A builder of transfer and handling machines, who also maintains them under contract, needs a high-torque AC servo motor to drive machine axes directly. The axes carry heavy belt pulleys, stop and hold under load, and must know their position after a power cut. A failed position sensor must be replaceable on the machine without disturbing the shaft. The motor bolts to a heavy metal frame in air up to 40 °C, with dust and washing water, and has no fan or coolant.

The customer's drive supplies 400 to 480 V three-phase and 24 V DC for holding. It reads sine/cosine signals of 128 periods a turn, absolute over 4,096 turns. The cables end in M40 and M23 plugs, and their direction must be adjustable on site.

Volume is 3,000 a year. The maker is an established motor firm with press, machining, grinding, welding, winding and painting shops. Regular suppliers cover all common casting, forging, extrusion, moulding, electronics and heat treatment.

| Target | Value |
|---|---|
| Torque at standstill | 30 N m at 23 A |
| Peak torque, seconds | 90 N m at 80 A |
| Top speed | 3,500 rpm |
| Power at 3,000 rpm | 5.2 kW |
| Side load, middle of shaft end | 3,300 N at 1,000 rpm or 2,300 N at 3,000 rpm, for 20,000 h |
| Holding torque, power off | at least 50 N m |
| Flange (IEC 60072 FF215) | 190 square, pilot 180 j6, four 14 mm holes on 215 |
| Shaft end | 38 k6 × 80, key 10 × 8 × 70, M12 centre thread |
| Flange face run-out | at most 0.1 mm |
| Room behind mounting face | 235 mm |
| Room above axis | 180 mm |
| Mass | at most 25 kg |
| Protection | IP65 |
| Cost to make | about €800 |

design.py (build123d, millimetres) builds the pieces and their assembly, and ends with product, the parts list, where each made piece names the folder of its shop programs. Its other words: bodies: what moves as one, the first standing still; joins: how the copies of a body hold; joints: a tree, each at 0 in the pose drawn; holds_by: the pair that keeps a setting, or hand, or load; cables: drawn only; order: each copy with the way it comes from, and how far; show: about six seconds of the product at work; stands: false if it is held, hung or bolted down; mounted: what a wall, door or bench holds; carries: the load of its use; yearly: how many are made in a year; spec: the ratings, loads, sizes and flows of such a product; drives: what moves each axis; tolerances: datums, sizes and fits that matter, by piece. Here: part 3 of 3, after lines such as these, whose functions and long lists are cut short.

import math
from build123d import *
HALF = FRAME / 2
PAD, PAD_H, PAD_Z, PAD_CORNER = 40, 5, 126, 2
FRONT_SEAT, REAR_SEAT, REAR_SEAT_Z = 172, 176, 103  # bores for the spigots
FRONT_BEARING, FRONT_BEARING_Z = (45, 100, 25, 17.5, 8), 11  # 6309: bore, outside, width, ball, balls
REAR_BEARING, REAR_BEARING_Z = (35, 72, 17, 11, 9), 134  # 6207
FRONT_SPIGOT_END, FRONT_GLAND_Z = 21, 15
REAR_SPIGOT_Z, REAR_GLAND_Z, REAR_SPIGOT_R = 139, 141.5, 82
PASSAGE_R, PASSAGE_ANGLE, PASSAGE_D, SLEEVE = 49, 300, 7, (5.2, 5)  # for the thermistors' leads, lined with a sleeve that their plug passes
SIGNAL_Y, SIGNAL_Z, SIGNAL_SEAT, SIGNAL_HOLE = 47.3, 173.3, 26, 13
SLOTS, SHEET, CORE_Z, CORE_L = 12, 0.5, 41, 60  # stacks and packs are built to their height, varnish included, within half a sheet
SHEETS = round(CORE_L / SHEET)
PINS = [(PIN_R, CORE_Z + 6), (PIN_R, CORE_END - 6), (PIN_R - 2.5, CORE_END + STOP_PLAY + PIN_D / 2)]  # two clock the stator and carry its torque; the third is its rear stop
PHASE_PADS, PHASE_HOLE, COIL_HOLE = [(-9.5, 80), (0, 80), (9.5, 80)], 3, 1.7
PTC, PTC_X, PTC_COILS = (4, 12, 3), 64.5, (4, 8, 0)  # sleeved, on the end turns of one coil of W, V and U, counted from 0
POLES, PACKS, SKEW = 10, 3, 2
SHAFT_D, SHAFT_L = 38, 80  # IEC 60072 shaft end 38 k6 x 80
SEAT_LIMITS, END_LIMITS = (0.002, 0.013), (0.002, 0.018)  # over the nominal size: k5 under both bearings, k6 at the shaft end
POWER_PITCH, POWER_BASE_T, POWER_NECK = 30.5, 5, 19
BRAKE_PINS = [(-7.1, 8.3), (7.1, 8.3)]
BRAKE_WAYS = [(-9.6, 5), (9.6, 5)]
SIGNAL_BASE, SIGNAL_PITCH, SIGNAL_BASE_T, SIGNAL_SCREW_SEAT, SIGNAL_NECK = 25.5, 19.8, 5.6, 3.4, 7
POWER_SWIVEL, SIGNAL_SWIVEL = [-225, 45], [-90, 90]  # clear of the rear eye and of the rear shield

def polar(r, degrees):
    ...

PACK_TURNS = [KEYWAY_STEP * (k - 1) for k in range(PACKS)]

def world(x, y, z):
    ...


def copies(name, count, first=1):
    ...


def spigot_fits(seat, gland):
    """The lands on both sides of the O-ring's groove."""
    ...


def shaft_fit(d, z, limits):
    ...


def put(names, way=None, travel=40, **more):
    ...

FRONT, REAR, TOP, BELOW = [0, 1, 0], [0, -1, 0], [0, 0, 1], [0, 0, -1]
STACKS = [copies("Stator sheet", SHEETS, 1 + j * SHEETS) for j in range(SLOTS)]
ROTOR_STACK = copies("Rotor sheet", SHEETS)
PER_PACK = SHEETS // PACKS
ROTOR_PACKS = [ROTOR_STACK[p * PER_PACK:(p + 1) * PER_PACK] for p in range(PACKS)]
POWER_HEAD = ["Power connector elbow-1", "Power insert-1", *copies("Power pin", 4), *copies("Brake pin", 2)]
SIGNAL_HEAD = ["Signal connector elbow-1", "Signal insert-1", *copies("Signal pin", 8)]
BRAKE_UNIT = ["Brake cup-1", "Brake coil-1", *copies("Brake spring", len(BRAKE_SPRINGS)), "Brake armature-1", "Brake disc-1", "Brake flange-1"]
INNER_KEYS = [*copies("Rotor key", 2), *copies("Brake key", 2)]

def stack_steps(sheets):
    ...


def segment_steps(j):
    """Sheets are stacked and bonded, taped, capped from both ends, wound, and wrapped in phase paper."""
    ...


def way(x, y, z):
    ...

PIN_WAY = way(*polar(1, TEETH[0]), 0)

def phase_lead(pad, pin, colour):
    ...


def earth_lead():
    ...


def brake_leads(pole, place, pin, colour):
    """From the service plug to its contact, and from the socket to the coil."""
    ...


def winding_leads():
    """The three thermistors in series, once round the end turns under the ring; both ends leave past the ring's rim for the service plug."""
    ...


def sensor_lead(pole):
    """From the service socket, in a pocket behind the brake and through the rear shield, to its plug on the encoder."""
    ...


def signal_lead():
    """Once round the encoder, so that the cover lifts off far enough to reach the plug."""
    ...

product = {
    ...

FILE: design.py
    "joins": [
        *[[a, b, "glue"] for stack in (*STACKS, ROTOR_STACK) for a, b in zip(stack, stack[1:])],  # bonding varnish, baked
        # The segments hook into each other by their tongues, and are impregnated as one in a clamping ring. The housing is shrunk on
        # over retaining compound for 180 C. These act on every sheet, and only the housing's bond to one sheet a segment is listed
        *[[stack[SHEETS // 2], "Stator housing-1", "glue"] for stack in STACKS],
        *[[f"Slot tape-{2 * j + 1 + side}", stack[SHEETS // 2], "glue"] for j, stack in enumerate(STACKS) for side in (0, 1)],
        *[[f"Tooth cap-{2 * j + 1 + end}", stack[-end], "glue"] for j, stack in enumerate(STACKS) for end in (0, 1)],  # impregnating resin
        *[[f"Coil-{j + 1}", f"Tooth cap-{2 * j + 2}", "glue"] for j in range(SLOTS)],
        *[[f"Coil-{j + 1}", "Connection ring-1", "solder"] for j in range(SLOTS)],
        *[[f"Phase paper-{2 * j + 1 + side}", f"Coil-{j + 1}", "glue"] for j in range(SLOTS) for side in (0, 1)],
        *[[f"Thermistor-{k + 1}", f"Coil-{j + 1}", "glue"] for k, j in enumerate(PTC_COILS)],
        ["Ring potting-1", "Connection ring-1", "glue"],
        *[[name, "Brake cup-1", "glue"] for name in ("Brake coil-1", "Service socket-1")],  # potted, and bonded to the lower flat
        # a magnet is bonded to every sheet under it, and the middle one is listed
        *[[f"Magnet-{p * POLES + k + 1}", pack[PER_PACK // 2], "glue"] for p, pack in enumerate(ROTOR_PACKS) for k in range(POLES)],
        *[["Bandage-1", magnet, "glue"] for magnet in copies("Magnet", PACKS * POLES)],
        *[[f"Balance plate-{1 + end}", ROTOR_STACK[-end], "glue"] for end in (0, 1)],  # aluminium loses most of its grip when hot
        *[[name, "Shaft-1", "press"] for name in (*ROTOR_STACK, *copies("Balance plate", 2), "Brake hub-1", "Output key-1", *INNER_KEYS)],
        # the bearings' rings are drawn at their nominal sizes, so their interference is that of the seats alone
        *[[f"{end} bearing inner ring-1", "Shaft-1", "press"] for end in ("Front", "Rear")],
        # liners and stator pins go in over retaining compound; a liner's bore is drawn as it is once fitted
        *[[f"{end} liner-1", f"{end} shield-1", "press"] for end in ("Front", "Rear")],
        *[[pin, "Stator housing-1", "press"] for pin in copies("Stator pin", len(PINS))],
        ["Rear bearing outer ring-1", "Rear liner-1", "press"],
        ["Shaft seal-1", "Front shield-1", "press"],
        ["Dowel-1", "Front shield-1", "press"],
        ["Dowel-2", "Rear shield-1", "press"],
        ["Lead sleeve-1", "Rear shield-1", "press"],
        *[[plug, "Encoder body-1", "press"] for plug in ("Encoder plug-1", "Thermistor plug-1")],
        ["Service plug-1", "Service socket-1", "press"],
        ["Rating label-1", "Stator housing-1", "glue"],
    ],
    "joints": [
        {"name": "shaft", "type": "hinge", "on": "frame", "moves": "rotor", "at": [0, 0, HALF], "axis": FRONT},
        # the elbows are turned by hand, and stay by the friction of their own swivel seals
        {"name": "power swivel", "type": "hinge", "on": "frame", "moves": "power elbow", "at": world(0, HALF + PAD_H + POWER_NECK, PAD_Z), "axis": TOP, "range": POWER_SWIVEL,
         "holds_by": ["Power connector elbow-1", "Power connector base-1"]},
        {"name": "signal swivel", "type": "hinge", "on": "frame", "moves": "signal elbow", "at": world(0, SIGNAL_Y + SIGNAL_NECK, SIGNAL_Z), "axis": TOP, "range": SIGNAL_SWIVEL,
         "holds_by": ["Signal connector elbow-1", "Signal connector base-1"]},
    ],
    # 1.35 N m/A: 30 N m at 23 A without a break at low speed, 16.5 N m at 3000 rpm, 90 N m for seconds at 80 A; 3500 rpm at most.
    # All twelve coils act on all thirty magnets, and one of each is named
    "drives": [{"joint": "shaft", "by": ["Coil-1", "Magnet-1"], "rated": 30, "peak": 90, "speed": 21000, "brake": True}],
    # Rails, all from the outside drive, which also holds the fuses, the current limit, the stop circuit and the brake's suppressor:
    #   400 to 480 V three-phase, 23 A (80 A peak): M40 pins U, V, W > 4 mm2 leads > connection ring > 12 coils in star
    #   protective earth: M40 pin PE > 4 mm2 lead > lug under its own screw in the housing, below the connector
    #   24 V DC, 1 A: the two brake pins of the M40 > 0.5 mm2 leads > service plug > brake coil; without it the springs hold the shaft
    #   7 to 12 V, 60 mA, with sine, cosine and data pairs: 8 pins of the M23 > 8-core lead > keyed plug on the encoder
    #   the encoder's thermistor input, 2.5 V: a plug of its own > service plug > three PTCs in series, one on each phase, all with reinforced insulation;
    #     the reading goes out on the data pair
    # The M40's leads are cut to length and crimped beforehand, and their contacts are clipped in through the elbow's open lid, so nothing is pushed back.
    # Each is 10 mm longer than drawn, above the strain relief, for the elbow's swivel
    "cables": [
        *[phase_lead(*lead) for lead in zip(PHASE_PADS, "WVU", ("black", "red", "blue"))],
        earth_lead(),
        *[lead for pole in zip((2, 3), BRAKE_WAYS, BRAKE_PINS, ("black", "red")) for lead in brake_leads(*pole)],
        *winding_leads(),
        *[sensor_lead(pole) for pole in (0, 1)],
        signal_lead(),
    ],
    # All screws but those of the earth, the air port and the eyes go in with medium thread locker, which is not listed
    # Housing, shields, plates, packs, brake hub and front bearing go on warm.
    # The rear shield goes onto the rotor on the press: the shaft stands on an anvil, and a sleeve pushes the bearing's inner ring through the shield.
    # The brake comes with its disc centred, and the shield is turned until the hub has entered it.
    # The stator is impregnated with its ring on. The rotor is balanced to G2.5 (45 g mm) with a half key, before the front bearing covers the putty holes.
    # All leads of the power connector but the earth are laid through its slot while the housing is open, and the thermistors' second pair before the brake goes on.
    # Rotor and rear shield enter the stator as one, the shaft's end guided in the empty seal seat; the service plug goes in while they stand 50 off.
    "order": [
        {"group": "stator", "steps": [
            *[step for j in range(SLOTS) for step in ({"group": f"segment {j + 1}", "steps": segment_steps(j)}, put(f"@segment {j + 1}", REAR if j else None, 100))],
            put(copies("Thermistor", 3), REAR), put("Connection ring-1", REAR), put("Ring potting-1", in_place="poured")]},
        {"group": "rotor", "steps": [
            put("Shaft-1"), put("Balance plate-2", FRONT, 200), put("Rotor key-1", TOP), put("Rotor key-2", BELOW),
            *[step for p in range(PACKS, 0, -1) for step in ({"group": f"pack {p}", "steps": stack_steps(ROTOR_PACKS[p - 1])}, put(f"@pack {p}", FRONT, 200))], put("Balance plate-1", FRONT, 130),
            *[put(f"Magnet-{p * POLES + k + 1}", way(*polar(1, 90 + turn + 360 / POLES * k), 0), 20) for p, turn in enumerate(PACK_TURNS) for k in range(POLES)],
            put("Bandage-1", in_place="wound"), put("Brake key-1", TOP), put("Brake key-2", BELOW), put("Brake hub-1", REAR, 60),
            put(["Front bearing inner ring-1", "Front bearing outer ring-1"], FRONT, 130)]},
        {"group": "front", "steps": [put("Front shield-1"), put("Front liner-1", REAR), put("Dowel-1", REAR), put("Front O-ring-1", REAR), put("Wave spring-1", REAR)]},
        {"group": "rear", "steps": [
            put("Rear shield-1"), put("Rear liner-1", FRONT), put("Dowel-2", FRONT), put("Lead sleeve-1", REAR), put(["Rear bearing inner ring-1", "Rear bearing outer ring-1"], FRONT),
            put("Bore shim-1", FRONT), put("Bore circlip-1", FRONT), put(BRAKE_UNIT, FRONT), put(copies("Brake screw", 4), FRONT), put("Service socket-1", FRONT), put("Rear O-ring-1", FRONT),
            put("Service plug-1", [-1, 0, 0], 7)]},
        {"group": "rotor with shield", "steps": [put("@rotor"), put("@rear", REAR, 60), put("Shaft shim-1", REAR), put("Shaft circlip-1", REAR)]},
        {"group": "cover", "steps": [put("Encoder cover-1"), put("Signal O-ring-1", TOP), put("Signal connector base-1", TOP), put(copies("Signal screw", 4), TOP), put(SIGNAL_HEAD, TOP)]},
        put("Stator housing-1"), put(copies("Stator pin", 2), PIN_WAY, 20), put("@stator", REAR, 140), put("Stator pin-3", PIN_WAY, 20),
        put("Strain relief-1", TOP), put("@front", FRONT, 60), put(copies("Front screw", 4), FRONT),
        put("@rotor with shield", REAR, 250), put(copies("Corner screw", 4), REAR), put("Shaft seal-1", FRONT, 100),
        put("Earth lug-1", TOP), put("Earth washer-1", TOP), put("Earth screw-1", TOP), put("Power O-ring-1", TOP), put("Power connector base-1", TOP), put(copies("Power screw", 4), TOP), put(POWER_HEAD, TOP),
        put(["Encoder body-1", "Encoder board-1", "Encoder shaft-1"], REAR), put("Encoder screw-1", REAR, 60), put(copies("Arm screw", 2), REAR),
        put("Thermistor plug-1", way(*polar(1, PASSAGE_ANGLE), 0), 10), put("Cover gasket-1", REAR), put("Encoder plug-1", TOP, 10), put("@cover", REAR, 50), put(copies("Cover screw", 4), REAR),
        put("Port seal-1", REAR), put("Port screw-1", REAR),
        put(copies("Lifting eye", 2), TOP), put("Output key-1", TOP), put("Rating label-1", [1, 0, 0]),
    ],
    "show": [{"move": {"shaft": 90}, "seconds": 1}, {"move": {"shaft": -90}, "seconds": 1}, {"move": {"shaft": 1080}, "seconds": 3, "steady": True}, {"move": {"shaft": 720}, "seconds": 1}],
    "tolerances": {
        "Stator housing": {"features": [{"at": [0, -seat / 2, z], "size": "H6"} for seat, z in ((FRONT_SEAT, FRONT_GLAND_Z), (REAR_SEAT, REAR_GLAND_Z))]},
        "Front shield": {"features": spigot_fits(FRONT_SEAT, FRONT_GLAND_Z)},
        "Rear shield": {"features": spigot_fits(REAR_SEAT, REAR_GLAND_Z)},
        "Shaft": {"features": [shaft_fit(SHAFT_D, -SHAFT_L / 2, END_LIMITS),
                               *[shaft_fit(size[0], z + size[2] / 2, SEAT_LIMITS) for size, z in ((FRONT_BEARING, FRONT_BEARING_Z), (REAR_BEARING, REAR_BEARING_Z))]]},
    },
    "stands": False,
    "mounted": ["Front shield-1"],
    "carries": [{"on": ["Shaft-1"], "newtons": 3300}],
    "spec": {
        "grams": 20500,
        "volts": 400, "ip": 65,
        "watts": 5200,  # at the shaft, at 3000 rpm
        "mates": [["Front shield-1", "PCD 215"]],
        "loads": [{"on": "Shaft-1", "newtons": 3300, "way": [0, 0, -1], "at": [0, SHAFT_L / 2, HALF]}, {"joint": "shaft", "newton_metres": 90}],
    },
}
